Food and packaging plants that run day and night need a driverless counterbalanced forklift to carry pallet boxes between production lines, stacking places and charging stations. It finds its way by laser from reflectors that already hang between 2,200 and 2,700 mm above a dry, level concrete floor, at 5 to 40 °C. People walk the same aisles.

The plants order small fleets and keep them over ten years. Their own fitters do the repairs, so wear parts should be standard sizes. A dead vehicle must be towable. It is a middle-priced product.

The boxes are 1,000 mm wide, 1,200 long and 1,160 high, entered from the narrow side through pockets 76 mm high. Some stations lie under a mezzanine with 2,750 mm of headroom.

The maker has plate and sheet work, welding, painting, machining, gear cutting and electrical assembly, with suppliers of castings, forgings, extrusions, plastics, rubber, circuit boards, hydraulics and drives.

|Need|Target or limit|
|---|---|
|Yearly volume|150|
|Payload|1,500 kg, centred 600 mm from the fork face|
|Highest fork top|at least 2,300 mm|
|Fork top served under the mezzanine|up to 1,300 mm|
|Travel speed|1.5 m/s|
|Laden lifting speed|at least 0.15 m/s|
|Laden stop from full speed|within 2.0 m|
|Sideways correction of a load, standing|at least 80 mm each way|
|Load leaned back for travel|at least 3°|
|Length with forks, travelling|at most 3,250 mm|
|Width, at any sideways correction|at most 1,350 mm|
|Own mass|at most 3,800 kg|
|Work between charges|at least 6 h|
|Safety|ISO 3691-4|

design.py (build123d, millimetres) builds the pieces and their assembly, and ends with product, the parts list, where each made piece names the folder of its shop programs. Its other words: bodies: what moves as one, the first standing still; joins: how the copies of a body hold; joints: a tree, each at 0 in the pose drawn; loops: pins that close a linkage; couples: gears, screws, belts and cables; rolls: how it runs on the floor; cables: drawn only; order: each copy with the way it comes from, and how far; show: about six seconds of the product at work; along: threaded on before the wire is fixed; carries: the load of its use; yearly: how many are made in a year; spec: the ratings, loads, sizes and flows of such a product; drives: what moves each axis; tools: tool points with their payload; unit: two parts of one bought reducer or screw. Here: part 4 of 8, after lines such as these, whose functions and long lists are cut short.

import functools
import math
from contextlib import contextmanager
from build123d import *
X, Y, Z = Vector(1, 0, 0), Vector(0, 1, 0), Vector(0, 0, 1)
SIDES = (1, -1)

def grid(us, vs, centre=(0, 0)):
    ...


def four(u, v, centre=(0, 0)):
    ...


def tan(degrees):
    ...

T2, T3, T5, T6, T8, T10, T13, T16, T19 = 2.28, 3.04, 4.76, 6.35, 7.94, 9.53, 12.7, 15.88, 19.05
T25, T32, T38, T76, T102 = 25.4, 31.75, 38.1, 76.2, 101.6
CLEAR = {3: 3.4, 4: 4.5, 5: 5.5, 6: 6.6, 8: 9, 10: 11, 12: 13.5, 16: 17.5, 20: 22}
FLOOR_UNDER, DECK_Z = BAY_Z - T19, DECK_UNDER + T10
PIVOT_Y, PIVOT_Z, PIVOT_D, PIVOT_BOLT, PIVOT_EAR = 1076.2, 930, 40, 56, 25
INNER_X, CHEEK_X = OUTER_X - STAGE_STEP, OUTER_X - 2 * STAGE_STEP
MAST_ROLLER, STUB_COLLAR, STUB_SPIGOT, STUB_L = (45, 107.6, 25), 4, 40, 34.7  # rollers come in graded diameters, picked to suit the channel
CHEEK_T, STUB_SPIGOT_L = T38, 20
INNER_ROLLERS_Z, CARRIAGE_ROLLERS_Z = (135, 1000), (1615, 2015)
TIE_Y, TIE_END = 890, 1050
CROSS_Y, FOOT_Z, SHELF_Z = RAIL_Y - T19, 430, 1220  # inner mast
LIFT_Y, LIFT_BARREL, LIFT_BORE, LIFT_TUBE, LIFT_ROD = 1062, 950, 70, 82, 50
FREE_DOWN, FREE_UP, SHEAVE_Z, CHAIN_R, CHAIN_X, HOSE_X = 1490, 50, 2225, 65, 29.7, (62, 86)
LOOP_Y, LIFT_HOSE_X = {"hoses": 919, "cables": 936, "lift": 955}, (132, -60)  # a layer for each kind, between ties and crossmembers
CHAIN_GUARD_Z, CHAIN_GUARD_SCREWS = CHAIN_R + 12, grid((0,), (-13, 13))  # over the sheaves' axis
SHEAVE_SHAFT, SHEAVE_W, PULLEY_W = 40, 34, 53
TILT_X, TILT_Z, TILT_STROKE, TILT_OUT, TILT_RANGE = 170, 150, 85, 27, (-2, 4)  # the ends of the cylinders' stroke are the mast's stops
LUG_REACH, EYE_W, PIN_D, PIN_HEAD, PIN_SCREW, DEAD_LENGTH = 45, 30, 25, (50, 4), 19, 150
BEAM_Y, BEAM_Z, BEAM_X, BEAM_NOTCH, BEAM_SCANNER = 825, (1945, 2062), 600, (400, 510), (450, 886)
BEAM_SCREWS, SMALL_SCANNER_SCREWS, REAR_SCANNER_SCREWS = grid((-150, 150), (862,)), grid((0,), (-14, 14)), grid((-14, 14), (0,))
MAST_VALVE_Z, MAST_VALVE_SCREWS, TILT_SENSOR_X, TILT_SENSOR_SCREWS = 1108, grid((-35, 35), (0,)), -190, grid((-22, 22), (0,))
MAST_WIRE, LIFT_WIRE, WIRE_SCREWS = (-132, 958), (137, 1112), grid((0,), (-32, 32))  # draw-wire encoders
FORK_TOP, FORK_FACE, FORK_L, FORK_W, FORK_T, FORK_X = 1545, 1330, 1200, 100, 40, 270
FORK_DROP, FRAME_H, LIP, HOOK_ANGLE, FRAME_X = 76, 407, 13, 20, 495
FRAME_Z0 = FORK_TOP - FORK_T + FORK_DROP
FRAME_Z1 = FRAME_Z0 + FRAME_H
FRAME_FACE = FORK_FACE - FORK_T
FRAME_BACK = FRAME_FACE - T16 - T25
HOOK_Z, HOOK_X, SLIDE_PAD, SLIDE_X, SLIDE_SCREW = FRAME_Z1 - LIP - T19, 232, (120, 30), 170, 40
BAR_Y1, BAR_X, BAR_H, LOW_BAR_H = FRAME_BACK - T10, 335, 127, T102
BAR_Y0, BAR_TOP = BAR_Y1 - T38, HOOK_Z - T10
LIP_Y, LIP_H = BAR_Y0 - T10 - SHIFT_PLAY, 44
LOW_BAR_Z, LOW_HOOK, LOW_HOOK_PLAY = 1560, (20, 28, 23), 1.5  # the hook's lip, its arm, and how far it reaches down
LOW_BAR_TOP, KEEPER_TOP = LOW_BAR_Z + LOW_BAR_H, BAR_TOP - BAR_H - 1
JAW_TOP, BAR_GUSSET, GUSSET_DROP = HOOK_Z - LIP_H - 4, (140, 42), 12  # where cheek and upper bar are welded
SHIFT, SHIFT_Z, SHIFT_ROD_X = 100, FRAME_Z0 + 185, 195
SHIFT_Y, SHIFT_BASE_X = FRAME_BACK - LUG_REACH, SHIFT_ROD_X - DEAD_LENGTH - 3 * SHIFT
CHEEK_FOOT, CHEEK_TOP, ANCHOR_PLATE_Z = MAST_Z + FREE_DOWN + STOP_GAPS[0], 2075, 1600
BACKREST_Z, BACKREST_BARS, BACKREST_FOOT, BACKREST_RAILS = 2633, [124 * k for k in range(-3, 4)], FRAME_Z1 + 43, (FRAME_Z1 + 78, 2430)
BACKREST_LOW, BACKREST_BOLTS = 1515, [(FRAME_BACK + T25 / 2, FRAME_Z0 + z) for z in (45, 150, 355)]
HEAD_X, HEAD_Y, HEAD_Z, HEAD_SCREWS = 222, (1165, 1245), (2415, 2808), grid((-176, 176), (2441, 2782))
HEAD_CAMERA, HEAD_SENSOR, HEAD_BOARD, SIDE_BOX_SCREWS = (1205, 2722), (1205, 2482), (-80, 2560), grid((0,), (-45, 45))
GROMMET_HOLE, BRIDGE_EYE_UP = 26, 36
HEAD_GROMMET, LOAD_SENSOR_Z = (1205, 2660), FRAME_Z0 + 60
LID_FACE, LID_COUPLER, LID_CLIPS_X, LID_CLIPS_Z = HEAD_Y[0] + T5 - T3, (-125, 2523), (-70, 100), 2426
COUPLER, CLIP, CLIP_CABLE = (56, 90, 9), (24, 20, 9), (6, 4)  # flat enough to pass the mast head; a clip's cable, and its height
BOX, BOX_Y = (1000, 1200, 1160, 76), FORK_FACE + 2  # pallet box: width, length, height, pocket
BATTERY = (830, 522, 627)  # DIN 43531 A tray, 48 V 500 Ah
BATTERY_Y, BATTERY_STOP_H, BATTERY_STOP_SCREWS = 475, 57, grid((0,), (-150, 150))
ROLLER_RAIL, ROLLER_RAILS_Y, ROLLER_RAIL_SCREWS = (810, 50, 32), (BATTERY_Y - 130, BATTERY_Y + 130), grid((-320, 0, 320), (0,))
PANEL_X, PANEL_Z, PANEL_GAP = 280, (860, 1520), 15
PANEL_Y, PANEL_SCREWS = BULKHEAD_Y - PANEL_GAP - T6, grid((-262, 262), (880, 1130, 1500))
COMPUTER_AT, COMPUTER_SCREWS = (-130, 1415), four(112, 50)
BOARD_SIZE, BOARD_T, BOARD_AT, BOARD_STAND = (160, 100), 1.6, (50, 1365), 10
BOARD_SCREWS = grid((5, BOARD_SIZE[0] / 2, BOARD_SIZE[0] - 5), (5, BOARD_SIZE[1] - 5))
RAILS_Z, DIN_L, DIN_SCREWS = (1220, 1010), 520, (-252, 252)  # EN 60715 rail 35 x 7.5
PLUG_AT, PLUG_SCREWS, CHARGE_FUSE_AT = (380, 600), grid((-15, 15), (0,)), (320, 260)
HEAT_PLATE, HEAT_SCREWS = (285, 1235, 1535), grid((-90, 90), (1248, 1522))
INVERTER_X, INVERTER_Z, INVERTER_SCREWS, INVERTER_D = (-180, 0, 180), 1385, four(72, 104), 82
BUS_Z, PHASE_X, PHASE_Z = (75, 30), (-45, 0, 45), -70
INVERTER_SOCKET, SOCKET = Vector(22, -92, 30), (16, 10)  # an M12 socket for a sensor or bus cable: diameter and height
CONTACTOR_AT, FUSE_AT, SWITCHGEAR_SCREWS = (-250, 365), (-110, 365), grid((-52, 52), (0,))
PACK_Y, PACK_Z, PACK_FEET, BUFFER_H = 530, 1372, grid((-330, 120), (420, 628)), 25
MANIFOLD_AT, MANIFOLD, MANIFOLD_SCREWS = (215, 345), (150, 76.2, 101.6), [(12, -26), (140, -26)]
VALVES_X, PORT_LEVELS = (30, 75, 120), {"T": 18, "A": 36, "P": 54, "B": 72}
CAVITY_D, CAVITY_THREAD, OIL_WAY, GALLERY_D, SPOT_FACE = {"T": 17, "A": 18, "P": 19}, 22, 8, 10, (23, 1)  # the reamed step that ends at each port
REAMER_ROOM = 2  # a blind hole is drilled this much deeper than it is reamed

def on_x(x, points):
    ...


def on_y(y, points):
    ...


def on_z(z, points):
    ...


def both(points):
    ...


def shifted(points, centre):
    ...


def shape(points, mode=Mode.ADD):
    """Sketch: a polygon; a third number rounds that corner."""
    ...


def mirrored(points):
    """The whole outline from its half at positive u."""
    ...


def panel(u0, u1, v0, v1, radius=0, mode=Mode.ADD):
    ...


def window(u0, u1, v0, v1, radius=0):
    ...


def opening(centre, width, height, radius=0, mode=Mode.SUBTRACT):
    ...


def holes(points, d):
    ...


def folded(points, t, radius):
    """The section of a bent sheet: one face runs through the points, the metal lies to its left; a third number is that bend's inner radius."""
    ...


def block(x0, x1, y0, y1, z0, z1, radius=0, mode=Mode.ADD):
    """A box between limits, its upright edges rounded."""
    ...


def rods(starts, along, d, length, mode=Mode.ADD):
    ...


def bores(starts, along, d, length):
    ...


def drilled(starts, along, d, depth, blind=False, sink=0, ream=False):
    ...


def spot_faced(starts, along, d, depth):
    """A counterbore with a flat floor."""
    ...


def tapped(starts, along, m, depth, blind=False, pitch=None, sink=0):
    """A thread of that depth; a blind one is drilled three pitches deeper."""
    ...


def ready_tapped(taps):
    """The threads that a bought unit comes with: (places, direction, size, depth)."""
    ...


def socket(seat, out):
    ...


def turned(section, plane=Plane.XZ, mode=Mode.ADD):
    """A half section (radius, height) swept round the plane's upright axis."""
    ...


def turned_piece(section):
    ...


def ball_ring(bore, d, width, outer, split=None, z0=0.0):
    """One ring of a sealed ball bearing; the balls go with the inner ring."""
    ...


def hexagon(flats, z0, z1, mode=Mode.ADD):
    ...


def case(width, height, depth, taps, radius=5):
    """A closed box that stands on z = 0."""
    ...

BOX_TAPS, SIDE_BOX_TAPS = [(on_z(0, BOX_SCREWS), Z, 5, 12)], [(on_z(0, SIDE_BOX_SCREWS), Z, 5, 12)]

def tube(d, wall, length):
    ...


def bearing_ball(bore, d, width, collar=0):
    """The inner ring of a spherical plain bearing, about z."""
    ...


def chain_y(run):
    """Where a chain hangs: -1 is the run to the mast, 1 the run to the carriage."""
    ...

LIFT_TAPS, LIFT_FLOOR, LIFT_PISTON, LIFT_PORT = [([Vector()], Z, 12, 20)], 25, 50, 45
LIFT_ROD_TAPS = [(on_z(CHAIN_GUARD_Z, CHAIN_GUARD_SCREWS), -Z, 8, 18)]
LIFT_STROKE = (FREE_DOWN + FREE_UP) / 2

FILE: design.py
def make_lift_cylinder():
    end = LIFT_FLOOR + LIFT_PISTON + LIFT_STROKE
    with BuildPart() as barrel:
        turned([(0, 0), (LIFT_TUBE / 2, 0), (LIFT_TUBE / 2, LIFT_BARREL), (LIFT_ROD / 2 + 0.05, LIFT_BARREL), (LIFT_ROD / 2 + 0.05, end), (LIFT_BORE / 2, end), (LIFT_BORE / 2, LIFT_FLOOR),
                (0, LIFT_FLOOR)])
        rods([Vector(0, -37, LIFT_PORT)], -Y, 26, 22)
        elbow = Vector(LIFT_HOSE_X[1], LOOP_Y["lift"] - LIFT_Y, LIFT_PORT)  # a steel pipe leads to the hose's loop
        rods([Vector(0, elbow.Y - 9, LIFT_PORT)], Y, 16, -elbow.Y - 48)
        rods([elbow], X, 14, -elbow.X)
        rods([elbow + Z * 9], -Z, 18, 39)
        ready_tapped(LIFT_TAPS)
    return barrel.part


def make_lift_rod():
    """Its head's bore is the origin."""
    foot = FOOT_Z + LIFT_FLOOR + FREE_DOWN / 2 - SHEAVE_Z
    with BuildPart() as rod:
        turned([(0, foot), (LIFT_BORE / 2 - 0.05, foot), (LIFT_BORE / 2 - 0.05, foot + LIFT_PISTON), (LIFT_ROD / 2, foot + LIFT_PISTON), (LIFT_ROD / 2, -76), (0, -76)])
        with BuildSketch(Plane.YZ):
            shape([(-21, -76), (21, -76), (36, -30), (36, 20, 30), (24, CHAIN_GUARD_Z), (-24, CHAIN_GUARD_Z), (-36, 20, 30), (-36, -30)])
            holes([(0, 0)], SHEAVE_SHAFT)
        extrude(amount=CHAIN_X - SHEAVE_W / 2, both=True)
        ready_tapped(LIFT_ROD_TAPS)
    return rod.part


def make_chain_guard():
    """It stands 3 over the chains, so that neither they nor the hoses can leave their wheels when slack."""
    with BuildPart() as guard:
        with BuildSketch():
            opening((0, 0), 2 * (PULLEY_X + PULLEY_W), 70, 8, Mode.ADD)
            holes(CHAIN_GUARD_SCREWS, CLEAR[8])
        extrude(amount=T6)
    return guard.part


PULLEY_X = CHAIN_X + SHEAVE_W / 2
SHAFT_CLIP = PULLEY_X + PULLEY_W + 0.3
SHEAVE_SHAFT_SECTION = [(r, s * z) for s in SIDES for r, z in ((SHEAVE_SHAFT / 2 + 0.01, SHAFT_CLIP), (18.75, SHAFT_CLIP), (18.75, SHAFT_CLIP + 2), (SHEAVE_SHAFT / 2 + 0.01, SHAFT_CLIP + 2),
                                                               (SHEAVE_SHAFT / 2 + 0.01, SHAFT_CLIP + 5.5), (SHEAVE_SHAFT / 2 - 0.6, SHAFT_CLIP + 6), (0, SHAFT_CLIP + 6))[::s]]
HOSE_D, CHAIN_D = 10, 18
PULLEY_SECTION = [(SHEAVE_SHAFT / 2 + 0.1, 0), (27, 0), (27, 2), (CHAIN_R + 5, 2),
                  *[(CHAIN_R + 5 if abs(k) == 2 else CHAIN_R - HOSE_D / 2, x - PULLEY_X + math.copysign(7, k)) for x in HOSE_X for k in (-2, -1, 1, 2)],
                  (CHAIN_R + 5, PULLEY_W), (SHEAVE_SHAFT / 2 + 0.1, PULLEY_W)]


def make_sheave_shaft():
    return turned_piece(SHEAVE_SHAFT_SECTION)


def make_hose_pulley():
    return turned_piece(PULLEY_SECTION)


def make_sheave_inner():
    return ball_ring(SHEAVE_SHAFT, 100, SHEAVE_W, False, 32)


def make_sheave_outer():
    tread = CHAIN_R - CHAIN_D / 2
    with BuildPart() as ring:
        turned([(32.05, 1), (CHAIN_R + 2, 1), (CHAIN_R + 2, 4), (tread, 6), (tread, SHEAVE_W - 6), (CHAIN_R + 2, SHEAVE_W - 4), (CHAIN_R + 2, SHEAVE_W - 1), (32.05, SHEAVE_W - 1)])
        with Locations((0, 0, SHEAVE_W / 2)):
            Torus(32, 7.6, mode=Mode.SUBTRACT)
    return ring.part


ANCHOR_HEAD, ANCHOR_STEM, ANCHOR_RISE = 70, 86, 25  # the rise leaves 10 of thread to take up the chain's stretch


def make_chain_anchor():
    """A threaded anchor with the first links of its leaf chain; its shoulder is z = 0."""
    with BuildPart() as anchor:
        rods([Vector()], -Z, 16, ANCHOR_STEM)
        block(-13, 13, -11, 11, 0, 34, 2)
        with BuildSketch(Plane.YZ, mode=Mode.PRIVATE) as link:
            with Locations((0, (ANCHOR_HEAD + 14) / 2)):
                SlotOverall(ANCHOR_HEAD - 14, 18, rotation=90)
        for x in (-10, -2.5, 5):
            extrude(link.sketch.moved(Pos(x, 0, 0)), amount=5)
        rods([Vector(-10.5, 0, z) for z in (42, 61)], X, 7.9, 21)
    return anchor.part


CYLINDER_BORE, CYLINDER_TUBE, CYLINDER_ROD, CYLINDER_FLOOR, CYLINDER_PISTON, CYLINDER_GLAND = 50, 60, 30, 45, 30, 40


EYE_BALL, EYE_RING = 39, (56, 20)


def pin_eye():
    """An eye about x, with the lined seat of its spherical bearing."""
    rods([Vector(-EYE_RING[1] / 2, 0, 0)], X, *EYE_RING)
    add(Solid.make_sphere(EYE_BALL / 2 + 0.03, Plane.YZ), mode=Mode.SUBTRACT)


def make_tilt_eye_ball():
    return bearing_ball(PIN_D, EYE_BALL, EYE_W, 30)


def make_shift_eye_ball():
    return make_tilt_eye_ball()


def cylinder_barrel(stroke, ports, port_block):
    """A double-acting cylinder along z from its base pin, with its ports at that height."""
    end = CYLINDER_FLOOR + CYLINDER_PISTON + stroke
    with BuildPart() as barrel:
        turned([(0, 33), (CYLINDER_TUBE / 2, 33), (CYLINDER_TUBE / 2, end + CYLINDER_GLAND), (CYLINDER_ROD / 2 + 0.05, end + CYLINDER_GLAND), (CYLINDER_ROD / 2 + 0.05, end),
                (CYLINDER_BORE / 2, end), (CYLINDER_BORE / 2, CYLINDER_FLOOR), (0, CYLINDER_FLOOR)])
        block(-EYE_RING[1] / 2, EYE_RING[1] / 2, -18, 18, 21, 34)
        block(*port_block, ports - 24, ports + 24)
        pin_eye()
    return barrel.part


def cylinder_rod(stroke):
    """It hangs from its pin, toward -z."""
    foot = CYLINDER_FLOOR - DEAD_LENGTH - stroke
    with BuildPart() as rod:
        turned([(0, foot), (CYLINDER_BORE / 2 - 0.05, foot), (CYLINDER_BORE / 2 - 0.05, foot + CYLINDER_PISTON), (CYLINDER_ROD / 2, foot + CYLINDER_PISTON), (CYLINDER_ROD / 2, -32), (13, -30), (13, -22), (0, -22)])
        pin_eye()
    return rod.part


TILT_PORTS, SHIFT_PORTS = 165, -sum(HOSE_X) / 2 - SHIFT_BASE_X


def make_tilt_cylinder():
    return cylinder_barrel(TILT_STROKE, TILT_PORTS, (-20, 20, 26, 54))


def make_tilt_rod():
    return cylinder_rod(TILT_STROKE)


def make_shift_cylinder():
    return cylinder_barrel(2 * SHIFT, SHIFT_PORTS, (26, 54, -20, 20))


def make_shift_rod():
    return cylinder_rod(2 * SHIFT)


LUG_X = EYE_W / 2 + 0.5 + T16 / 2
PIN_GRIP, PIN_FIT = 2 * LUG_X + T16 + 0.2, PIN_D - 0.04
PIN_SECTION = [(0, PIN_HEAD[1]), (PIN_HEAD[0] / 2 - 0.8, PIN_HEAD[1]), (PIN_HEAD[0] / 2, PIN_HEAD[1] - 0.8), (PIN_HEAD[0] / 2, 0),
               (PIN_FIT / 2, 0), (PIN_FIT / 2, -PIN_GRIP), (11.95, -PIN_GRIP), (11.95, -PIN_GRIP - 1.3), (PIN_FIT / 2, -PIN_GRIP - 1.3),
               (PIN_FIT / 2, -PIN_GRIP - 3.6), (11.6, -PIN_GRIP - 5), (0, -PIN_GRIP - 5)]


def make_clevis_pin():
    """A screw through its head keeps it from turning, so that the eye's bearing takes the movement."""
    with BuildPart() as pin:
        turned(PIN_SECTION)
        drilled([Vector(PIN_SCREW, 0, PIN_HEAD[1])], -Z, CLEAR[5], PIN_HEAD[1])
    return pin.part


def make_beam_shelf():
    with BuildPart() as shelf:
        with BuildSketch():
            shape(mirrored([(190, BEAM_Y + 10, 10), (190, TIE_Y)]))
        extrude(amount=T13)
        tapped(on_z(T13, BEAM_SCREWS), -Z, 8, T13)
    return shelf.part


def make_scanner_beam():
    (z0, z1), (a, b) = BEAM_Z, BEAM_NOTCH
    with BuildPart() as beam:
        with BuildSketch(Plane.YZ):
            folded([(BEAM_Y + 86, z1), (BEAM_Y, z1), (BEAM_Y, z0), (BEAM_Y + 58, z0)], T5, 5)
        extrude(amount=BEAM_X, both=True)
        for s in SIDES:
            block(s * a, s * (BEAM_X + 1), BEAM_Y - 1, BEAM_Y + 60, z0 - 1, z0 + 2 * T5 + 3, mode=Mode.SUBTRACT)
        with BuildSketch(Plane.XZ.offset(-BEAM_Y)):
            for s in SIDES:
                shape([(s * a, z0), (s * a, z0 + 45, 6), (s * (a + 50), z0 + 45), (s * (a + 68), z1 - 42, 10), (s * b, z1 - 42, 10), (s * b, z0 + 2 * T5 + 4, 40),
                       (s * BEAM_X, z0 + 2 * T5 + 4, 40), (s * BEAM_X, z1 - 42), (s * (BEAM_X + 5), z1 - 42), (s * (BEAM_X + 5), z0)])
        extrude(amount=-T5, mode=Mode.SUBTRACT)
        bores(on_z(z0, BEAM_SCREWS), Z, CLEAR[8], T5)
        bores(on_z(z1, BEAM_SCREWS), -Z, 20, T5)  # for the key
        bores(on_z(z1, both(shifted(SMALL_SCANNER_SCREWS, BEAM_SCANNER))), -Z, CLEAR[5], T5)
    return beam.part


def footed(width, height, depth, screws, foot=4, hole=CLEAR[5]):
    """A unit on a base plate with screw holes, standing on z = 0."""
    u, v = (max(abs(p[k]) for p in screws) + hole * 1.3 for k in (0, 1))
    with BuildPart() as unit:
        block(-width / 2, width / 2, -height / 2, height / 2, 0, depth, 4)
        chamfer(unit.edges().group_by(Axis.Z)[-1], 2)
        block(-max(u, width / 2), max(u, width / 2), -max(v, height / 2), max(v, height / 2), 0, foot, 4)
        bores(on_z(0, screws), Z, hole, foot)
    return unit.part


WIRE_OUTLET = 74


def make_wire_encoder():
    with BuildPart() as encoder:
        add(footed(44, 50, 62, WIRE_SCREWS))
        rods([Vector(0, 0, 62)], Z, 12, WIRE_OUTLET - 62)
    return encoder.part


WIRE_END = 16


def make_wire_end():
    with BuildPart() as end:
        turned([(0, -8), (2.5, -8), (2.5, 0), (3, 0), (3, WIRE_END), (0, WIRE_END)])
        hexagon(8, 0, 4)
    return end.part


def make_tilt_sensor():
    return footed(30, 44, 24, TILT_SENSOR_SCREWS)


PRESSURE_PORT, PRESSURE_L = Vector(-50, 0, 23), 55
MAST_VALVE_TAPS = [([PRESSURE_PORT], X, 10, 9, 1)]


def make_pressure_sensor():
    with BuildPart() as sensor:
        turned([(0, -8), (5, -8), (5, 0), (10, 0), (10, 42), (6, 42), (6, PRESSURE_L), (0, PRESSURE_L)])
        hexagon(22, 0, 9)
    return sensor.part


def make_mast_valve():
    """Load-holding seat valve, lowering regulator and the lifts' own relief valve, which has a hose of its own to the tank."""
    with BuildPart() as valve:
        block(-50, 50, -38, 38, 0, 46, 3)
        rods([Vector(0, 38, 23)], Y, 36, 62)
        bores(on_z(0, MAST_VALVE_SCREWS), Z, CLEAR[8], 46)
        ready_tapped(MAST_VALVE_TAPS)
    return valve.part


# ======================================================================== Carriage

def make_carriage_cheek():
    front, throat, neck = PIVOT_Y - 42, LIP_Y - T19 - 14, SHIFT_Y - 60
    hook_y, hook_z = BAR_Y0 - LOW_HOOK[0] - 8, LOW_BAR_TOP - LOW_HOOK[2] - 4
    with BuildPart() as cheek:
        with BuildSketch(Plane.YZ):
            shape([(front, CHEEK_FOOT, 15), (BAR_Y0, CHEEK_FOOT), (BAR_Y0, hook_z), (hook_y, hook_z, 6), (hook_y, SHIFT_Z - 48, 8),
                   (neck, SHIFT_Z - 48, 15), (neck, SHIFT_Z + 48, 15), (BAR_Y0, SHIFT_Z + 48),
                   (BAR_Y0, JAW_TOP), (throat, JAW_TOP, 18), (throat, HOOK_Z + T19 + 16, 10), (BAR_Y1, HOOK_Z + T19 + 16), (BAR_Y1, CHEEK_TOP), (front, CHEEK_TOP, 15)])
        extrude(amount=CHEEK_T / 2, both=True)
        drilled(on_x(CHEEK_T / 2, grid((PIVOT_Y,), CARRIAGE_ROLLERS_Z)), -X, STUB_SPIGOT, CHEEK_T)
        tapped([Vector(LIFT_WIRE[0] - CHEEK_X + CHEEK_T / 2, LIFT_WIRE[1], CHEEK_TOP)], -Z, 5, 12, blind=True)
    return cheek.part


def cross_bar(height):
    with BuildPart() as bar:
        block(-BAR_X, BAR_X, 0, T38, 0, height)
    return bar.part


def make_carriage_bar():
    """The shift frame's back pads pull on it with 34 kN; with its gussets, the top of its welds to the cheeks sees 30 MPa, centred or shifted."""
    return cross_bar(BAR_H)


def make_lower_bar():
    return cross_bar(LOW_BAR_H)


def make_bar_gusset():
    """It backs the upper bar where that stands out past a cheek; the weld's toe on the cheek is ground."""
    length, depth = BAR_GUSSET
    with BuildPart() as gusset:
        with BuildSketch():
            shape([(0, 0), (0, -depth), (15, -depth), (length, -10), (length, 0)])
        extrude(amount=T25 / 2, both=True)
    return gusset.part


def make_bar_post():
    with BuildPart() as post:
        block(-T19 / 2, T19 / 2, SHIFT_Y - 37, BAR_Y1 - 3, LOW_BAR_TOP, BAR_TOP - BAR_H)
    return post.part


def make_anchor_plate():
    with BuildPart() as plate:
        with BuildSketch():
            panel(CHEEK_T - CHEEK_X, CHEEK_X - CHEEK_T, LIFT_Y + 44, BAR_Y0)
        extrude(amount=T25)
        drilled(on_z(T25, both([(CHAIN_X, chain_y(1))])), -Z, CLEAR[16], T25)
    return plate.part


def frame_windows():
    for s in SIDES:
        window(s * 235, s * (FRAME_X - 60), FRAME_Z0 + 115, SHIFT_Z + 55, 25)
    window(-140, 140, FRAME_Z0 + 115, KEEPER_TOP - T19 - 10, 25)


def slide_screws(level):
    return both(grid((-SLIDE_SCREW, SLIDE_SCREW), (level,), (SLIDE_X, 0)))


def slide_nipples(level):
    return both([(SLIDE_X, level)])


LOWER_PAD_Z, BACK_PAD_Z = FRAME_Z0 + LIP + 18, BAR_TOP - SLIDE_PAD[1] / 2 - 1
FRAME_PADS_Z = (LOWER_PAD_Z, BACK_PAD_Z)
PAD_SCREW_SINK = 2
FORK_NOTCHES = [90 * k for k in range(-4, 5)]


def make_fork_plate():
    """Its edges are the lips; their backs are square under the hooks' 20 degree seats"""
    with BuildPart() as plate:
        with BuildSketch(Plane.XZ):
            panel(-FRAME_X, FRAME_X, FRAME_Z0, FRAME_Z1)
            frame_windows()
            for x in FORK_NOTCHES:
                window(x - 8, x + 8, FRAME_Z1 - LIP, FRAME_Z1 + 10, 2)
            for z in FRAME_PADS_Z:
                holes(slide_screws(z) + slide_nipples(z), 18)
        extrude(amount=T16)
        tapped(on_y(0, shifted(TILT_SENSOR_SCREWS, (0, LOAD_SENSOR_Z))), -Y, 5, T16)
    return plate.part


def make_fork_frame():
    with BuildPart() as plate:
        with BuildSketch(Plane.XZ):
            panel(-FRAME_X, FRAME_X, FRAME_Z0 + LIP, FRAME_Z1 - LIP)
            frame_windows()
        extrude(amount=-T25)
        for z in FRAME_PADS_Z:
            drilled(on_y(T25, slide_screws(z)), -Y, CLEAR[6], T25, sink=13.5 + 2 * PAD_SCREW_SINK)
            tapped(on_y(T25, slide_nipples(z)), -Y, 6, T25)
        for s in SIDES:
            tapped(on_x(s * FRAME_X, shifted(BACKREST_BOLTS, (-FRAME_BACK, 0))), -X * s, 12, 24, blind=True)
    return plate.part


def make_hook_plate():
    with BuildPart() as hook:
        block(-HOOK_X, HOOK_X, LIP_Y - T19 - 6, FRAME_BACK, 0, T19)
        drilled(on_z(T19, slide_screws((BAR_Y0 + BAR_Y1) / 2)), -Z, CLEAR[6], T19)
        tapped(on_z(T19, slide_nipples((BAR_Y0 + BAR_Y1) / 2)), -Z, 6, T19)
    return hook.part


def make_hook_lip():
    with BuildPart() as lip:
        block(-HOOK_X, HOOK_X, -T19, 0, HOOK_Z - LIP_H, HOOK_Z)
        drilled(on_y(0, slide_screws(BACK_PAD_Z)), -Y, CLEAR[6], T19)
        tapped(on_y(-T19, slide_nipples(BACK_PAD_Z)), Y, 6, T19)
    return lip.part


def make_frame_keeper():
    with BuildPart() as keeper:
        block(-100, 100, -24, 0, -T19, 0)
    return keeper.part


def make_lower_hook():
    """It reaches behind the lower bar, and holds the frame's foot when the fork tips are pushed up."""
    (lip, arm, reach), behind, over = LOW_HOOK, BAR_Y0 - LOW_HOOK_PLAY, LOW_BAR_TOP + LOW_HOOK_PLAY
    with BuildPart() as hook:
        with BuildSketch(Plane.YZ):
            shape([(FRAME_BACK, over), (FRAME_BACK, over + arm), (behind - lip, over + arm, 12), (behind - lip, LOW_BAR_TOP - reach, 4), (behind, LOW_BAR_TOP - reach), (behind, over, 2)])
        extrude(amount=T32 / 2, both=True)
    return hook.part


def make_grease_nipple():  # DIN 71412 A
    with BuildPart() as nipple:
        turned([(0, -5.5), (3, -5.5), (3, 3), (2.2, 4), (2.2, 6), (3.25, 7.5), (2, 10.5), (0, 10.5)])
        hexagon(7, 0, 3)
    return nipple.part


def make_slide_pad():
    with BuildPart() as pad:
        with BuildSketch():
            opening((0, 0), *SLIDE_PAD, 4, Mode.ADD)
        extrude(amount=T10)
        tapped([Vector(s * SLIDE_SCREW, 0, T10) for s in SIDES], -Z, 6, T10)
        drilled([Vector(0, 0, T10)], -Z, 5, T10, sink=12)  # grease pocket
    return pad.part


FORK_LOCK_Y = FRAME_FACE - T16 / 2
FORK_TAPS = [([Vector(0, FORK_LOCK_Y, FRAME_Z1 + 28)], -Z, 12, 28)]


def make_fork():
    heel, back, behind = FORK_TOP - FORK_T, FRAME_FACE, FRAME_FACE - T16 - 0.5
    seat = behind - (LIP - 1) * tan(HOOK_ANGLE)
    with BuildPart() as fork:
        with BuildSketch(Plane.YZ):
            shape([(back, heel, 40), (FORK_FACE + 600, heel), (FORK_FACE + FORK_L, FORK_TOP - 12, 3), (FORK_FACE + FORK_L, FORK_TOP, 3), (FORK_FACE, FORK_TOP, 22),
                   (FORK_FACE, FRAME_Z1 + 28, 12), (behind - 18, FRAME_Z1 + 28, 8), (behind - 18, FRAME_Z1 - LIP + 1), (seat, FRAME_Z1 - LIP + 1), (behind, FRAME_Z1), (back, FRAME_Z1),
                   (back, FRAME_Z0 - 1), (behind, FRAME_Z0 - 1), (seat, FRAME_Z0 + LIP - 2), (behind - 18, FRAME_Z0 + LIP - 2), (behind - 18, FRAME_Z0 - 22, 6), (back, FRAME_Z0 - 28)])
        extrude(amount=FORK_W / 2, both=True)
        with BuildSketch(Plane.XY.offset(heel - 20)):
            shape(mirrored([(FORK_W / 2 + 1, behind - 30), (FORK_W / 2 + 1, FORK_FACE + FORK_L - 70), (22, FORK_FACE + FORK_L + 1)]))
        extrude(amount=FRAME_Z1 + 50 - heel, mode=Mode.INTERSECT)
        ready_tapped(FORK_TAPS)
    return fork.part


FLAT_BAR = (9.525, 50.8)
BACKREST_Y = FORK_FACE - FLAT_BAR[1]


def make_backrest_side():
    """Its foot clears the wheel arch with the forks down, shifted and tilted forward."""
    with BuildPart() as cheek:
        with BuildSketch(Plane.YZ):
            shape([(FRAME_BACK + 6, BACKREST_LOW, 8), (FRAME_FACE + 12, BACKREST_LOW, 8), (FRAME_FACE + 12, 1930, 200), (FORK_FACE, 2230, 400), (FORK_FACE, BACKREST_Z - T10),
                   (BACKREST_Y, BACKREST_Z - T10), (BACKREST_Y - 8, 2300, 400), (FRAME_BACK - 4, 2130, 200), (FRAME_BACK, FRAME_Z0 + LIP)])
            holes([(FRAME_BACK + 28, z) for z in (2000, 2075, 2150)], 18)
        extrude(amount=T13 / 2, both=True)
        drilled(on_x(T13 / 2, BACKREST_BOLTS), -X, CLEAR[12], T13)
    return cheek.part


def flat_bar(length):
    with BuildPart() as bar:
        with BuildSketch():
            Rectangle(*FLAT_BAR)
        extrude(amount=length)
    return bar.part


def make_backrest_top():
    return flat_bar(2 * (FRAME_X + T13))


def make_backrest_rail():
    return flat_bar(2 * FRAME_X)


def make_backrest_bar():
    return flat_bar(BACKREST_Z - T10 - BACKREST_FOOT)


def make_head_post():
    with BuildPart() as post:
        block(-T10 / 2, T10 / 2, HEAD_Y[0] + 10, BAR_Y1 - 6, CHEEK_TOP, HEAD_Z[0])
    return post.part


def grommet(wall):
    """Its flange lies on the origin; the lip snaps in behind a wall that thick."""
    hole, bore = GROMMET_HOLE / 2, GROMMET_HOLE / 2 - 2.5
    return turned_piece([(bore + 1, 2), (hole + 2, 2), (hole + 3, 1), (hole + 3, 0), (hole, 0), (hole, -wall), (hole + 0.6, -wall), (hole - 0.6, -wall - 3), (bore, -wall - 3), (bore, 1)])


def make_lid_grommet():
    return grommet(T3)


def make_tray_grommet():
    return grommet(T5)


def make_eye_grommet():
    return grommet(T8)


HEAD_PORTS = both([(HOSE_X[0], 1200)])


def make_head_tray():
    (y0, y1), (z0, z1) = HEAD_Y, HEAD_Z
    with BuildPart() as tray:
        with BuildSketch(Plane.YZ):
            folded([(y0 + T5, z0), (y1, z0), (y1, z1), (y0 + T5, z1)], T5, 5)
        extrude(amount=HEAD_X - T3 - 4, both=True)
        bores(on_z(z0, HEAD_PORTS), Z, GROMMET_HOLE, T5)
        tapped(on_y(y1 - T5, shifted(BOARD_SCREWS, HEAD_BOARD)), Y, 3, T5)
    return tray.part


def make_head_strip():
    with BuildPart() as strip:
        block(-HEAD_X + 20, HEAD_X - 20, 0, T10, 0, 38)
        tapped([Vector(x, 0, HEAD_SCREWS[0][1] - HEAD_Z[0] - T5) for x in (-HEAD_SCREWS[0][0], HEAD_SCREWS[0][0])], Y, 8, T10)
    return strip.part


def make_head_lid():
    (y0, y1), (z0, z1) = HEAD_Y, HEAD_Z
    with BuildPart() as lid:
        with BuildSketch(Plane.XY.offset(z0)):
            folded([(-HEAD_X, y1), (-HEAD_X, LID_FACE), (HEAD_X, LID_FACE), (HEAD_X, y1)], T3, 3)
        extrude(amount=z1 - z0)
        bores(on_y(y0, HEAD_SCREWS), Y, CLEAR[8], 6)
        bores(on_x(-HEAD_X, [HEAD_GROMMET]), X, GROMMET_HOLE, T3)
        for s, centre in ((1, HEAD_CAMERA), (-1, HEAD_SENSOR)):
            bores(on_x(s * HEAD_X, shifted(SIDE_BOX_SCREWS, centre)), -X * s, CLEAR[5], T3)
            bores(on_x(s * HEAD_X, [centre]), -X * s, 16, T3)
    return lid.part


def make_cable_coupler():
    w, l, h = COUPLER
    with BuildPart() as coupler:
        block(-w / 2, w / 2, -l / 2, l / 2, 0, h, 5)
        chamfer(coupler.edges().group_by(Axis.Z)[-1], 1.5)
    return coupler.part


def make_cable_clip():
    (w, l, h), (d, level) = CLIP, CLIP_CABLE
    with BuildPart() as clip:
        block(-w / 2, w / 2, -l / 2, l / 2, 0, h, 2)
        bores([Vector(-w / 2, 0, level)], X, d, w)
    return clip.part


def make_load_camera():
    with BuildPart() as camera:
        add(case(92, 146, 66, SIDE_BOX_TAPS))
        block(-30, 30, -50, 56, 64.5, 66, 3, Mode.SUBTRACT)
        bores([Vector(46, v, 33) for v in (-30, 30)], -X, 34, 3)  # the lenses look along the forks, over the backrest
    return camera.part


def make_range_sensor_housing():
    with BuildPart() as housing:
        add(case(80, 136, 84, SIDE_BOX_TAPS))
        block(-41, 41, -56, 56, 16, 72, mode=Mode.SUBTRACT)
    return housing.part


def make_range_sensor_core():
    with BuildPart() as core:
        block(-38, 38, -56, 56, 16, 72)
    return core.part

def make_range_sensor():
    with BuildPart() as sensor:
        block(-24, 24, 0, 50, 84, 128, 4)
        rods([Vector(0, 0, 108)], -Y, 18, 55)
    return sensor.part


def make_load_sensor():
    return footed(30, 44, 30, TILT_SENSOR_SCREWS)


def make_pallet_box():
    """The load: a plastic pallet box on three runners, standing on z = 0 with its near end on y = 0."""
    w, l, h, pocket = BOX
    with BuildPart() as box:
        block(30 - w / 2, w / 2 - 30, 30, l - 30, pocket, h, 12)
        for x, y in grid((-w / 2, -70, w / 2 - 140), (0, l / 2 - 80, l - 160)):
            block(x, x + 140, y, y + 160, 0, h, 22)
            block(x + 10, x + 130, 80, l - 80, 0, 18)
        for z, tall in ((pocket, 40), (370, 40), (610, 50), (860, 12), (h - 60, 60)):
            block(4 - w / 2, w / 2 - 4, 4 + 18 * (z == pocket), l - 4, z, z + tall, 20)
        block(44 - w / 2, w / 2 - 44, 44, l - 44, pocket + 14, h, 20, Mode.SUBTRACT)
    return box.part


# ======================================================================== Battery, electrics and hydraulics, all of it

BATTERY_POSTS, BATTERY_SOCKET = [(300, 170), (300, 90)], (245, 150)


def make_battery():
    w, l, h = BATTERY
    with BuildPart() as tray:
        block(-w / 2, w / 2, -l / 2, l / 2, 0, h, 6)
        block(10 - w / 2, w / 2 - 10, 10 - l / 2, l / 2 - 10, h - 70, h, 3, Mode.SUBTRACT)
        bores(on_x(-w / 2, grid((-180, 180), (h - 35,))), X, 30, w)
    return tray.part


def make_battery_cells():
    h = BATTERY[2]
    with BuildPart() as cells:
        block(-400, 400, -246, 246, h - 70, h - 62)
        with BuildSketch(Plane.XY.offset(h - 62)):
            with GridLocations(98, 240, 8, 2):
                RectangleRounded(92, 228, 5)
        extrude(amount=30)
        with BuildSketch(Plane.XY.offset(h - 32)):
            with GridLocations(196, 240, 4, 2):
                SlotOverall(130, 28)
        extrude(amount=8)
        rods(on_z(h - 32, BATTERY_POSTS), Z, 26, 32)
        socket(Vector(*BATTERY_SOCKET, h - 32), Z)
    return cells.part


def make_battery_stop():
    with BuildPart() as stop:
        with BuildSketch(Plane.YZ):
            panel(-180, 180, 0, BATTERY_STOP_H, 3)
        extrude(amount=T19 / 2, both=True)
        drilled(on_z(BATTERY_STOP_H, BATTERY_STOP_SCREWS), -Z, CLEAR[8], BATTERY_STOP_H)
    return stop.part


def make_roller_rail():
    """The battery rolls out sideways on two of these, level with a changing trolley; drawn with its rollers as one"""
    l, w, h = ROLLER_RAIL
    with BuildPart() as track:
        block(-l / 2, l / 2, -w / 2, w / 2, 0, h - 5)
        block(-l / 2, l / 2, 3 - w / 2, w / 2 - 3, 3, h, mode=Mode.SUBTRACT)
        axles = [Vector(80 * k + 40, 0, h - 13) for k in range(-5, 5)]
        rods([p + Y * (4 - w / 2) for p in axles], Y, 26, w - 8)
        rods([p + Y * (1 - w / 2) for p in axles], Y, 10, w - 2)
        bores(on_z(0, ROLLER_RAIL_SCREWS), Z, CLEAR[8], 3)
    return track.part


def make_battery_plug():
    with BuildPart() as plug:
        block(-35, 35, -80, 80, 0, 34, 5)
        bores(on_z(0, PLUG_SCREWS), Z, CLEAR[6], 34)
    return plug.part


def make_backplate():
    with BuildPart() as plate:
        with BuildSketch(Plane.XZ):
            panel(-PANEL_X, PANEL_X, *PANEL_Z, 6)
            holes(PANEL_SCREWS, CLEAR[6])
        extrude(amount=-T6)
        tapped(on_y(0, shifted(COMPUTER_SCREWS, COMPUTER_AT) + grid(DIN_SCREWS, RAILS_Z)), Y, 5, T6)
        tapped(on_y(0, shifted(BOARD_SCREWS, BOARD_AT)), Y, 3, T6)
    return plate.part


def standoff(m, flats, length, stud):
    with BuildPart() as post:
        hexagon(flats, 0, length)
        rods([Vector()], -Z, m, stud)
        bores([Vector(0, 0, length)], -Z, m, 0.75 * length)
    return post.part


def make_panel_standoff():
    return standoff(6, 10, PANEL_GAP, 10)


def make_board_standoff():
    return standoff(3, 5.5, BOARD_STAND, 4.5)


def make_valve_board():
    with BuildPart() as board:
        with BuildSketch():
            panel(0, BOARD_SIZE[0], 0, BOARD_SIZE[1])
            holes(BOARD_SCREWS, 3.2)
        extrude(amount=BOARD_T)
    return board.part


def make_din_rail():
    with BuildPart() as top_hat:
        with BuildSketch(Plane.YZ):
            shape(mirrored([(13.5, 0), (13.5, 6.5), (17.5, 6.5), (17.5, 7.5), (12.5, 7.5), (12.5, 1)]))
        extrude(amount=DIN_L / 2 + 4, both=True)
        bores(on_z(0, grid(DIN_SCREWS, (0,))), Z, CLEAR[5], 1)
    return top_hat.part


def rail_unit(width, height, depth, slices):
    """A unit that clips onto the top-hat rail, with that many terminal slices."""
    with BuildPart() as unit:
        with BuildSketch(Plane.YZ):
            shape(mirrored([(0, 7.5), (17.5, 7.5), (17.5, 6.5), (16.8, 6.5), (17.5, 3), (height / 2, 3), (height / 2, depth - 22), (height / 2 - 14, depth - 22), (height / 2 - 14, depth), (0, depth)]))
        extrude(amount=width / 2, both=True)
        if slices > 1:
            with BuildSketch(Plane.XY.offset(depth - 24)):
                with GridLocations(width / slices, 1, slices - 1, 1):
                    Rectangle(1, height)
            extrude(amount=24, mode=Mode.SUBTRACT)
    return unit.part


# name: rail, x, width, height, depth, slices
RAIL_UNITS = {"Safety controller": (0, -170, 135, 100, 115, 6), "Bus terminals": (0, 25, 216, 100, 72, 18), "Network switch": (0, 190, 60, 100, 95, 1),
              "Safety relay": (0, 146.5, 22.5, 100, 115, 1), "Brake relay": (0, 234, 22.5, 100, 115, 1), "Converter": (1, -190, 86, 125, 120, 1), "Terminal row": (1, 50, 330, 70, 55, 33)}


def make_safety_controller():
    return rail_unit(*RAIL_UNITS["Safety controller"][2:])


def make_safety_relay():
    return rail_unit(*RAIL_UNITS["Safety relay"][2:])


def make_brake_relay():
    return rail_unit(*RAIL_UNITS["Brake relay"][2:])


def make_bus_terminals():
    return rail_unit(*RAIL_UNITS["Bus terminals"][2:])


def make_network_switch():
    return rail_unit(*RAIL_UNITS["Network switch"][2:])


def make_converter():
    return rail_unit(*RAIL_UNITS["Converter"][2:])


def make_terminal_row():
    return rail_unit(*RAIL_UNITS["Terminal row"][2:])


def make_computer():
    with BuildPart() as computer:
        add(footed(204, 140, 72, COMPUTER_SCREWS))
        with BuildSketch(Plane.XY.offset(58)):
            with GridLocations(12, 1, 15, 1):
                Rectangle(7, 150)
        extrude(amount=14, mode=Mode.SUBTRACT)
    return computer.part


def make_heat_plate():
    x, z0, z1 = HEAT_PLATE
    with BuildPart() as plate:
        with BuildSketch(Plane.XZ):
            panel(-x, x, z0, z1, 8)
        extrude(amount=-T10)
        drilled(on_y(T10, HEAT_SCREWS), -Y, CLEAR[8], T10)
        tapped(on_y(T10, [p for x in INVERTER_X for p in shifted(INVERTER_SCREWS, (x, INVERTER_Z))]), -Y, 6, T10)
    return plate.part


BUS_POSTS = [(0, v) for v in BUS_Z]
INVERTER_TAPS = [(on_z(INVERTER_D, BUS_POSTS), -Z, 8, 16)]


def make_inverter():
    with BuildPart() as inverter:
        add(footed(164, 184, INVERTER_D - 22, INVERTER_SCREWS, 10, CLEAR[6]))
        rods(on_z(INVERTER_D - 22, BUS_POSTS + grid(PHASE_X, (PHASE_Z,))), Z, 22, 22)
        socket(INVERTER_SOCKET, -Y)
        ready_tapped(INVERTER_TAPS)
    return inverter.part


def make_busbar():
    with BuildPart() as bar:
        with BuildSketch():
            panel(-250, 250, -12.5, 12.5, 4)
            holes(grid(INVERTER_X, (0,)), CLEAR[8])
        extrude(amount=T5)
    return bar.part


POWER_POSTS = grid((-20, 20), (0,))


def make_contactor():
    with BuildPart() as contactor:
        add(footed(80, 62, 86, SWITCHGEAR_SCREWS, 5, CLEAR[6]))
        rods(on_z(86, POWER_POSTS), Z, 20, 16)
    return contactor.part


def make_charge_fuse():
    with BuildPart() as fuse:
        add(footed(80, 40, 36, SWITCHGEAR_SCREWS, 5, CLEAR[6]))
        rods(on_z(36, POWER_POSTS), Z, 20, 16)
    return fuse.part


CONTROL_FUSE = Vector(-20, -34, 44)  # its terminal


def make_main_fuse():
    with BuildPart() as fuse:
        add(make_charge_fuse())
        block(CONTROL_FUSE.X - 12, CONTROL_FUSE.X + 12, CONTROL_FUSE.Y, -16, 0, CONTROL_FUSE.Z + 8, 3)
    return fuse.part


def make_rubber_buffer():
    with BuildPart() as buffer:
        rods([Vector()], Z, 40, BUFFER_H)
        rods([Vector()], -Z, 8, 9)
        bores([Vector(0, 0, BUFFER_H)], -Z, 8, 14)
    return buffer.part


PACK_BASE, PACK_FLANGE, PACK_BOLTS = DECK_Z + BUFFER_H, (-70, -10), four(72, 72, (PACK_Y, PACK_Z))
PACK_HALF, PACK_PILOT, TANK_FLANGE, TANK_BOLTS = 114, (110, 5), 8, grid((-103, 103), (-135, -30, 75), (PACK_Y, PACK_Z))
PUMP_TAPS = [(on_x(PACK_FLANGE[1], PACK_BOLTS), -X, 10, 26), (on_x(PACK_FLANGE[0], TANK_BOLTS), X, 8, 20)]


def make_pump_block():
    """The centre flange of the power pack, with its gear pump, strainer and cradle."""
    x0, x1 = PACK_FLANGE
    with BuildPart() as pump:
        with BuildSketch(Plane.XY.offset(PACK_BASE)):
            for x in (PACK_FEET[0][0], PACK_FEET[-1][0]):
                panel(x - 20, x + 20, PACK_FEET[0][1] - 14, PACK_FEET[-1][1] + 14, 6)
            panel(PACK_FEET[0][0], PACK_FEET[-1][0], PACK_Y - 60, PACK_Y + 60)
            holes(PACK_FEET, CLEAR[8])
        extrude(amount=6)
        block(x0, x1, PACK_Y - PACK_HALF, PACK_Y + PACK_HALF, PACK_BASE + 6, PACK_Z + 95, 3)
        block(x0 - 110, x0, PACK_Y - 42, PACK_Y + 42, PACK_Z - 50, PACK_Z + 50, 12)
        rods([Vector(x0 - 60, PACK_Y, PACK_Z - 50)], -Z, 22, 60)
        rods([Vector(x0 - 170, PACK_Y, PACK_Z - 122)], X, 50, 130)
        bores([Vector(x1, PACK_Y, PACK_Z)], -X, PACK_PILOT[0], PACK_PILOT[1] + 1)
        ready_tapped(PUMP_TAPS)
    return pump.part


TANK_RETURN = Vector(-215, PACK_Y + 90, PACK_BASE + 45)  # under the oil's level


def make_oil_tank():
    x1, top = PACK_FLANGE[0], PACK_Z + 150
    with BuildPart() as tank:
        block(x1 - 330, x1, PACK_Y - 90, PACK_Y + 90, PACK_BASE + 6, top, 12)
        block(x1 - TANK_FLANGE, x1, PACK_Y - PACK_HALF, PACK_Y + PACK_HALF, PACK_BASE + 6, PACK_Z + 95)
        block(x1 - 328, x1 - TANK_FLANGE, PACK_Y - 88, PACK_Y + 88, PACK_BASE + 8, top - 2, 10, Mode.SUBTRACT)
        block(x1 - TANK_FLANGE - 1, x1, PACK_Y - 45, PACK_Y + 45, PACK_BASE + 16, PACK_Z + 53, mode=Mode.SUBTRACT)
        rods([Vector(x1 - 250, PACK_Y, top)], Z, 56, 26)
        rods([TANK_RETURN], Y, 24, FITTING_L)
        bores(on_x(x1, TANK_BOLTS), -X, CLEAR[8], TANK_FLANGE)
    return tank.part


PUMP_POSTS, PUMP_SOCKET = [(x, PACK_Y) for x in (170, 210, 250)], Vector(70, PACK_Y - 82, PACK_Z)


def make_pump_motor():
    x0 = PACK_FLANGE[1]
    with BuildPart() as motor:
        turned([(0, x0), (82, x0), (82, x0 + 270), (88, x0 + 270), (88, x0 + 300, 12), (0, x0 + 300)], Plane((0, PACK_Y, PACK_Z), Z, Y))
        with BuildSketch(Plane.YZ.offset(x0)):
            opening((PACK_Y, PACK_Z), 176, 176, 14, Mode.ADD)
            holes(PACK_BOLTS, CLEAR[10])
        extrude(amount=22)
        rods([Vector(x0, PACK_Y, PACK_Z)], -X, PACK_PILOT[0] - 0.05, PACK_PILOT[1])
        rods(on_z(PACK_Z + 70, PUMP_POSTS), Z, 20, 36)
        socket(PUMP_SOCKET, -Y)
    return motor.part


def manifold_ports():
    """(place, outward direction) of P, T and the five work ports."""
    width = MANIFOLD[1]
    ends = [(Vector(SPOT_FACE[1], 0, PORT_LEVELS[k]), -X) for k in "PT"]
    return ends + [(Vector(x, width / 2 - SPOT_FACE[1], PORT_LEVELS[k]), Y) for x, ways in zip(VALVES_X, ("A", "AB", "AB")) for k in ways]


def make_manifold():
    """Each cavity narrows by a step under each port, so that no seal rubs over a cross hole; the drills' points lead the seals in."""
    length, width, height = MANIFOLD
    mouths = on_z(height, grid(VALVES_X, (0,)))
    with BuildPart() as manifold:
        block(0, length, -width / 2, width / 2, 0, height)
        drilled(mouths, -Z, CAVITY_THREAD - 1.5, height - PORT_LEVELS["B"] + OIL_WAY / 2, blind=True)
        for port in "PAT":
            drilled(mouths, -Z, CAVITY_D[port], height - PORT_LEVELS[port] + OIL_WAY / 2 - REAMER_ROOM, blind=True, ream=True)
        tapped(mouths, -Z, CAVITY_THREAD, 13, blind=True, pitch=1.5, sink=CAVITY_THREAD + 3)  # the chamfer seats the cartridge's O-ring
        for k, (place, out) in enumerate(manifold_ports()):  # ISO 9974-1 ports, sealed on their spot faces
            spot_faced([place + out * SPOT_FACE[1]], -out, *SPOT_FACE)
            d, reach = (GALLERY_D, VALVES_X[-1]) if k < 2 else (OIL_WAY, width / 2)
            drilled([place], -out, d, reach - SPOT_FACE[1], blind=True)
            tapped([place], -out, 16, 12, blind=True, pitch=1.5)
        drilled(on_z(height, MANIFOLD_SCREWS), -Z, CLEAR[8], height)
    return manifold.part


def cartridge():
    """A screw-in valve with two coils; the oil passes round it at each port, between lands that carry its seals."""
    level = {port: z - MANIFOLD[2] for port, z in PORT_LEVELS.items()}
    lands = [(r, level[port] + dz) for port, d in CAVITY_D.items() for r, dz in ((5.5, 6), (d / 2 - 0.02, 6), (d / 2 - 0.02, 12), (5.5, 12))]
    with BuildPart() as valve:
        turned([(0, level["T"] + 3), (5.5, level["T"] + 3), *lands, (5.5, -11), (CAVITY_THREAD / 2, -11), (CAVITY_THREAD / 2, 0), (0, 0)])
        hexagon(27, 0, 10)
        rods([Vector(0, 0, 10)], Z, 18, VALVE_H - 10)
        rods([Vector(0, 0, VALVE_H - 35 - 37 * k) for k in range(2)], Z, COIL_D, 35)
    return valve.part


VALVE_H, COIL_D = 88, 37


def make_lift_valve():
    return cartridge()


def make_spool_valve():
    return cartridge()


FITTING_L = 30


def make_hose_fitting():
    with BuildPart() as fitting:
        rods([Vector()], -Z, 16, 11)
        hexagon(19, 0, 8)
        rods([Vector(0, 0, 8)], Z, 17, FITTING_L - 8)
        bores([Vector(0, 0, -11)], Z, 8, FITTING_L + 11)
    return fitting.part


# ======================================================================== Standard fasteners

def shank(m, length, top=0.0):
    turned([(0, -length), (m / 2 - 0.4, -length), (m / 2, 0.4 - length), (m / 2, top), (0, top)])


def make_cap_screw(m, length):  # ISO 4762
    head, key = {3: (5.5, 2.5), 4: (7, 3), 5: (8.5, 4), 6: (10, 5), 8: (13, 6), 10: (16, 8), 12: (18, 10), 16: (24, 14)}[m]
    with BuildPart() as screw:
        shank(m, length)
        turned([(0, 0), (head / 2, 0), (head / 2, 0.9 * m), (head / 2 - 0.1 * m, m), (0, m)])
        hexagon(key, 0.45 * m, m, Mode.SUBTRACT)
    return screw.part


def make_button_screw(m, length):  # ISO 7380
    head, key = {4: (7.6, 2.5), 5: (9.5, 3), 6: (10.5, 4), 8: (14, 5)}[m]
    with BuildPart() as screw:
        shank(m, length)
        turned([(0, 0), (head / 2, 0), (head / 2, 0.08 * m), (0.4 * head, 0.4 * m, 0.5 * m), (0.65 * key, 0.55 * m), (0, 0.55 * m)])
        hexagon(key, 0.2 * m, m, Mode.SUBTRACT)
    return screw.part


def make_sunk_screw(m, length):  # ISO 10642
    with BuildPart() as screw:
        shank(m, length, -0.62 * m)
        turned([(0, -0.62 * m), (m / 2, -0.62 * m), (1.12 * m, 0), (0, 0)])
        hexagon(2 * m / 3, -0.4 * m, 0, Mode.SUBTRACT)
    return screw.part


def make_set_screw(m, length):  # ISO 4026
    with BuildPart() as screw:
        shank(m, length)
        hexagon(m / 2, -2 * m / 3, 0, Mode.SUBTRACT)
    return screw.part


HEXAGONS = {4: (7, 2.8, 3.2), 5: (8, 3.5, 4.7), 6: (10, 4, 5.2), 8: (13, 5.3, 6.8), 12: (18, 7.5, 10.8), 16: (24, 10, 14.8), 20: (30, 12.5, 18)}  # flats, head, nut


def make_bolt(m, length):  # ISO 4017
    with BuildPart() as bolt:
        shank(m, length)
        hexagon(HEXAGONS[m][0], 0, HEXAGONS[m][1])
    return bolt.part


def make_nut(m):  # ISO 4032
    with BuildPart() as nut:
        hexagon(HEXAGONS[m][0], 0, HEXAGONS[m][2])
        bores([Vector()], Z, m, HEXAGONS[m][2])
    return nut.part


def make_ballast_washer():  # ISO 7089 M20
    return tube(37, 8, 3)


def make_dowel():  # ISO 2338 8 x 24
    return turned_piece([(0, 0), (3.2, 0), (4, 0.8), (4, 23.2), (3.2, 24), (0, 24)])


# ======================================================================== Where each copy sits, what joins it, and the order of assembly

places, bodies, joins, order, links = {}, {"frame": []}, [], [[]], ["frame"]
ORIGIN = Location()


def at(x=0, y=0, z=0, up=Z, across=None):
    """A place: the piece's z lies along up, its x along across."""
    return Location(Plane((x, y, z), across or (Y if abs(up.X) > 0.9 else X - up * up.X), up))


def face_at(plane, u=0, v=0, turn=0, out=0):
    return Location(plane) * Pos(u, v, out) * Rot(0, 0, turn)


def copy(name, place, body=None):
    places.setdefault(name, []).append(place)
    bodies.setdefault(body or links[-1], []).append(f"{name}-{len(places[name])}")
    return f"{name}-{len(places[name])}"


def step(copies, way=None, travel=0, **more):
    moves = {} if way is None else {"path": [list(move) for move in way]} if isinstance(way, list) else {"from": list(way), "travel": travel}
    order[-1].append({"put": list(copies), **moves, **more})
    return copies


def join(how, these, *others):
    """Each of these to its counterpart in every other list."""
    for those in others:
        n = max(len(these), len(those))
        joins.extend([these[k * len(these) // n], those[k * len(those) // n], how] for k in range(n))


def put(name, spots, way=None, travel=0, body=None, **joined):
    """Copies that go in at one step from one side; weld=[copies, ...] or another kind of join says what holds them."""
    copies = step([copy(name, spot, body) for spot in (spots if isinstance(spots, list) else [spots])], way, travel)
    for how, others in joined.items():
        join(how, copies, *others)
    return copies


def unit(parts, place, way=None, travel=0, **joined):
    """The parts of one bought unit; a part is a name, or (name, body), or (name, body, its own offset)."""
    parts = [(*part, ORIGIN)[:3] if isinstance(part, tuple) else (part, None, ORIGIN) for part in parts]
    copies = step([copy(name, place * offset, body) for name, body, offset in parts], way, travel)
    for how, others in joined.items():
        join(how, copies[:1], *others)
    return copies


def screws(kind, m, length, heads, out, way=None):
    """Screws whose heads bear on those points; out is the side from which they are driven, way their path if it is no straight one."""
    return put(f"{kind} M{m}x{length}", [at(*head, out) for head in heads], way or out, length + 5)


def nuts(m, seats, out, travel=25):
    return put(f"Nut M{m}", [at(*seat, out) for seat in seats], out, travel)


@contextmanager
def link(name):
    links.append(name)
    yield
    links.pop()


@contextmanager
def group(name, way=None, travel=0, **more):
    """Built on the bench, then put in as one."""
    order.append([])
    yield
    steps = order.pop()
    order[-1].append({"group": name, "steps": steps})
    step(["@" + name], way, travel, **more)


def hand(side):
    return "near" if side > 0 else "far"


def plate_x(side, inner, thickness):
    """Where the datum face of a plate lies that stands on that side of the truck."""
    return inner if side > 0 else -inner - thickness
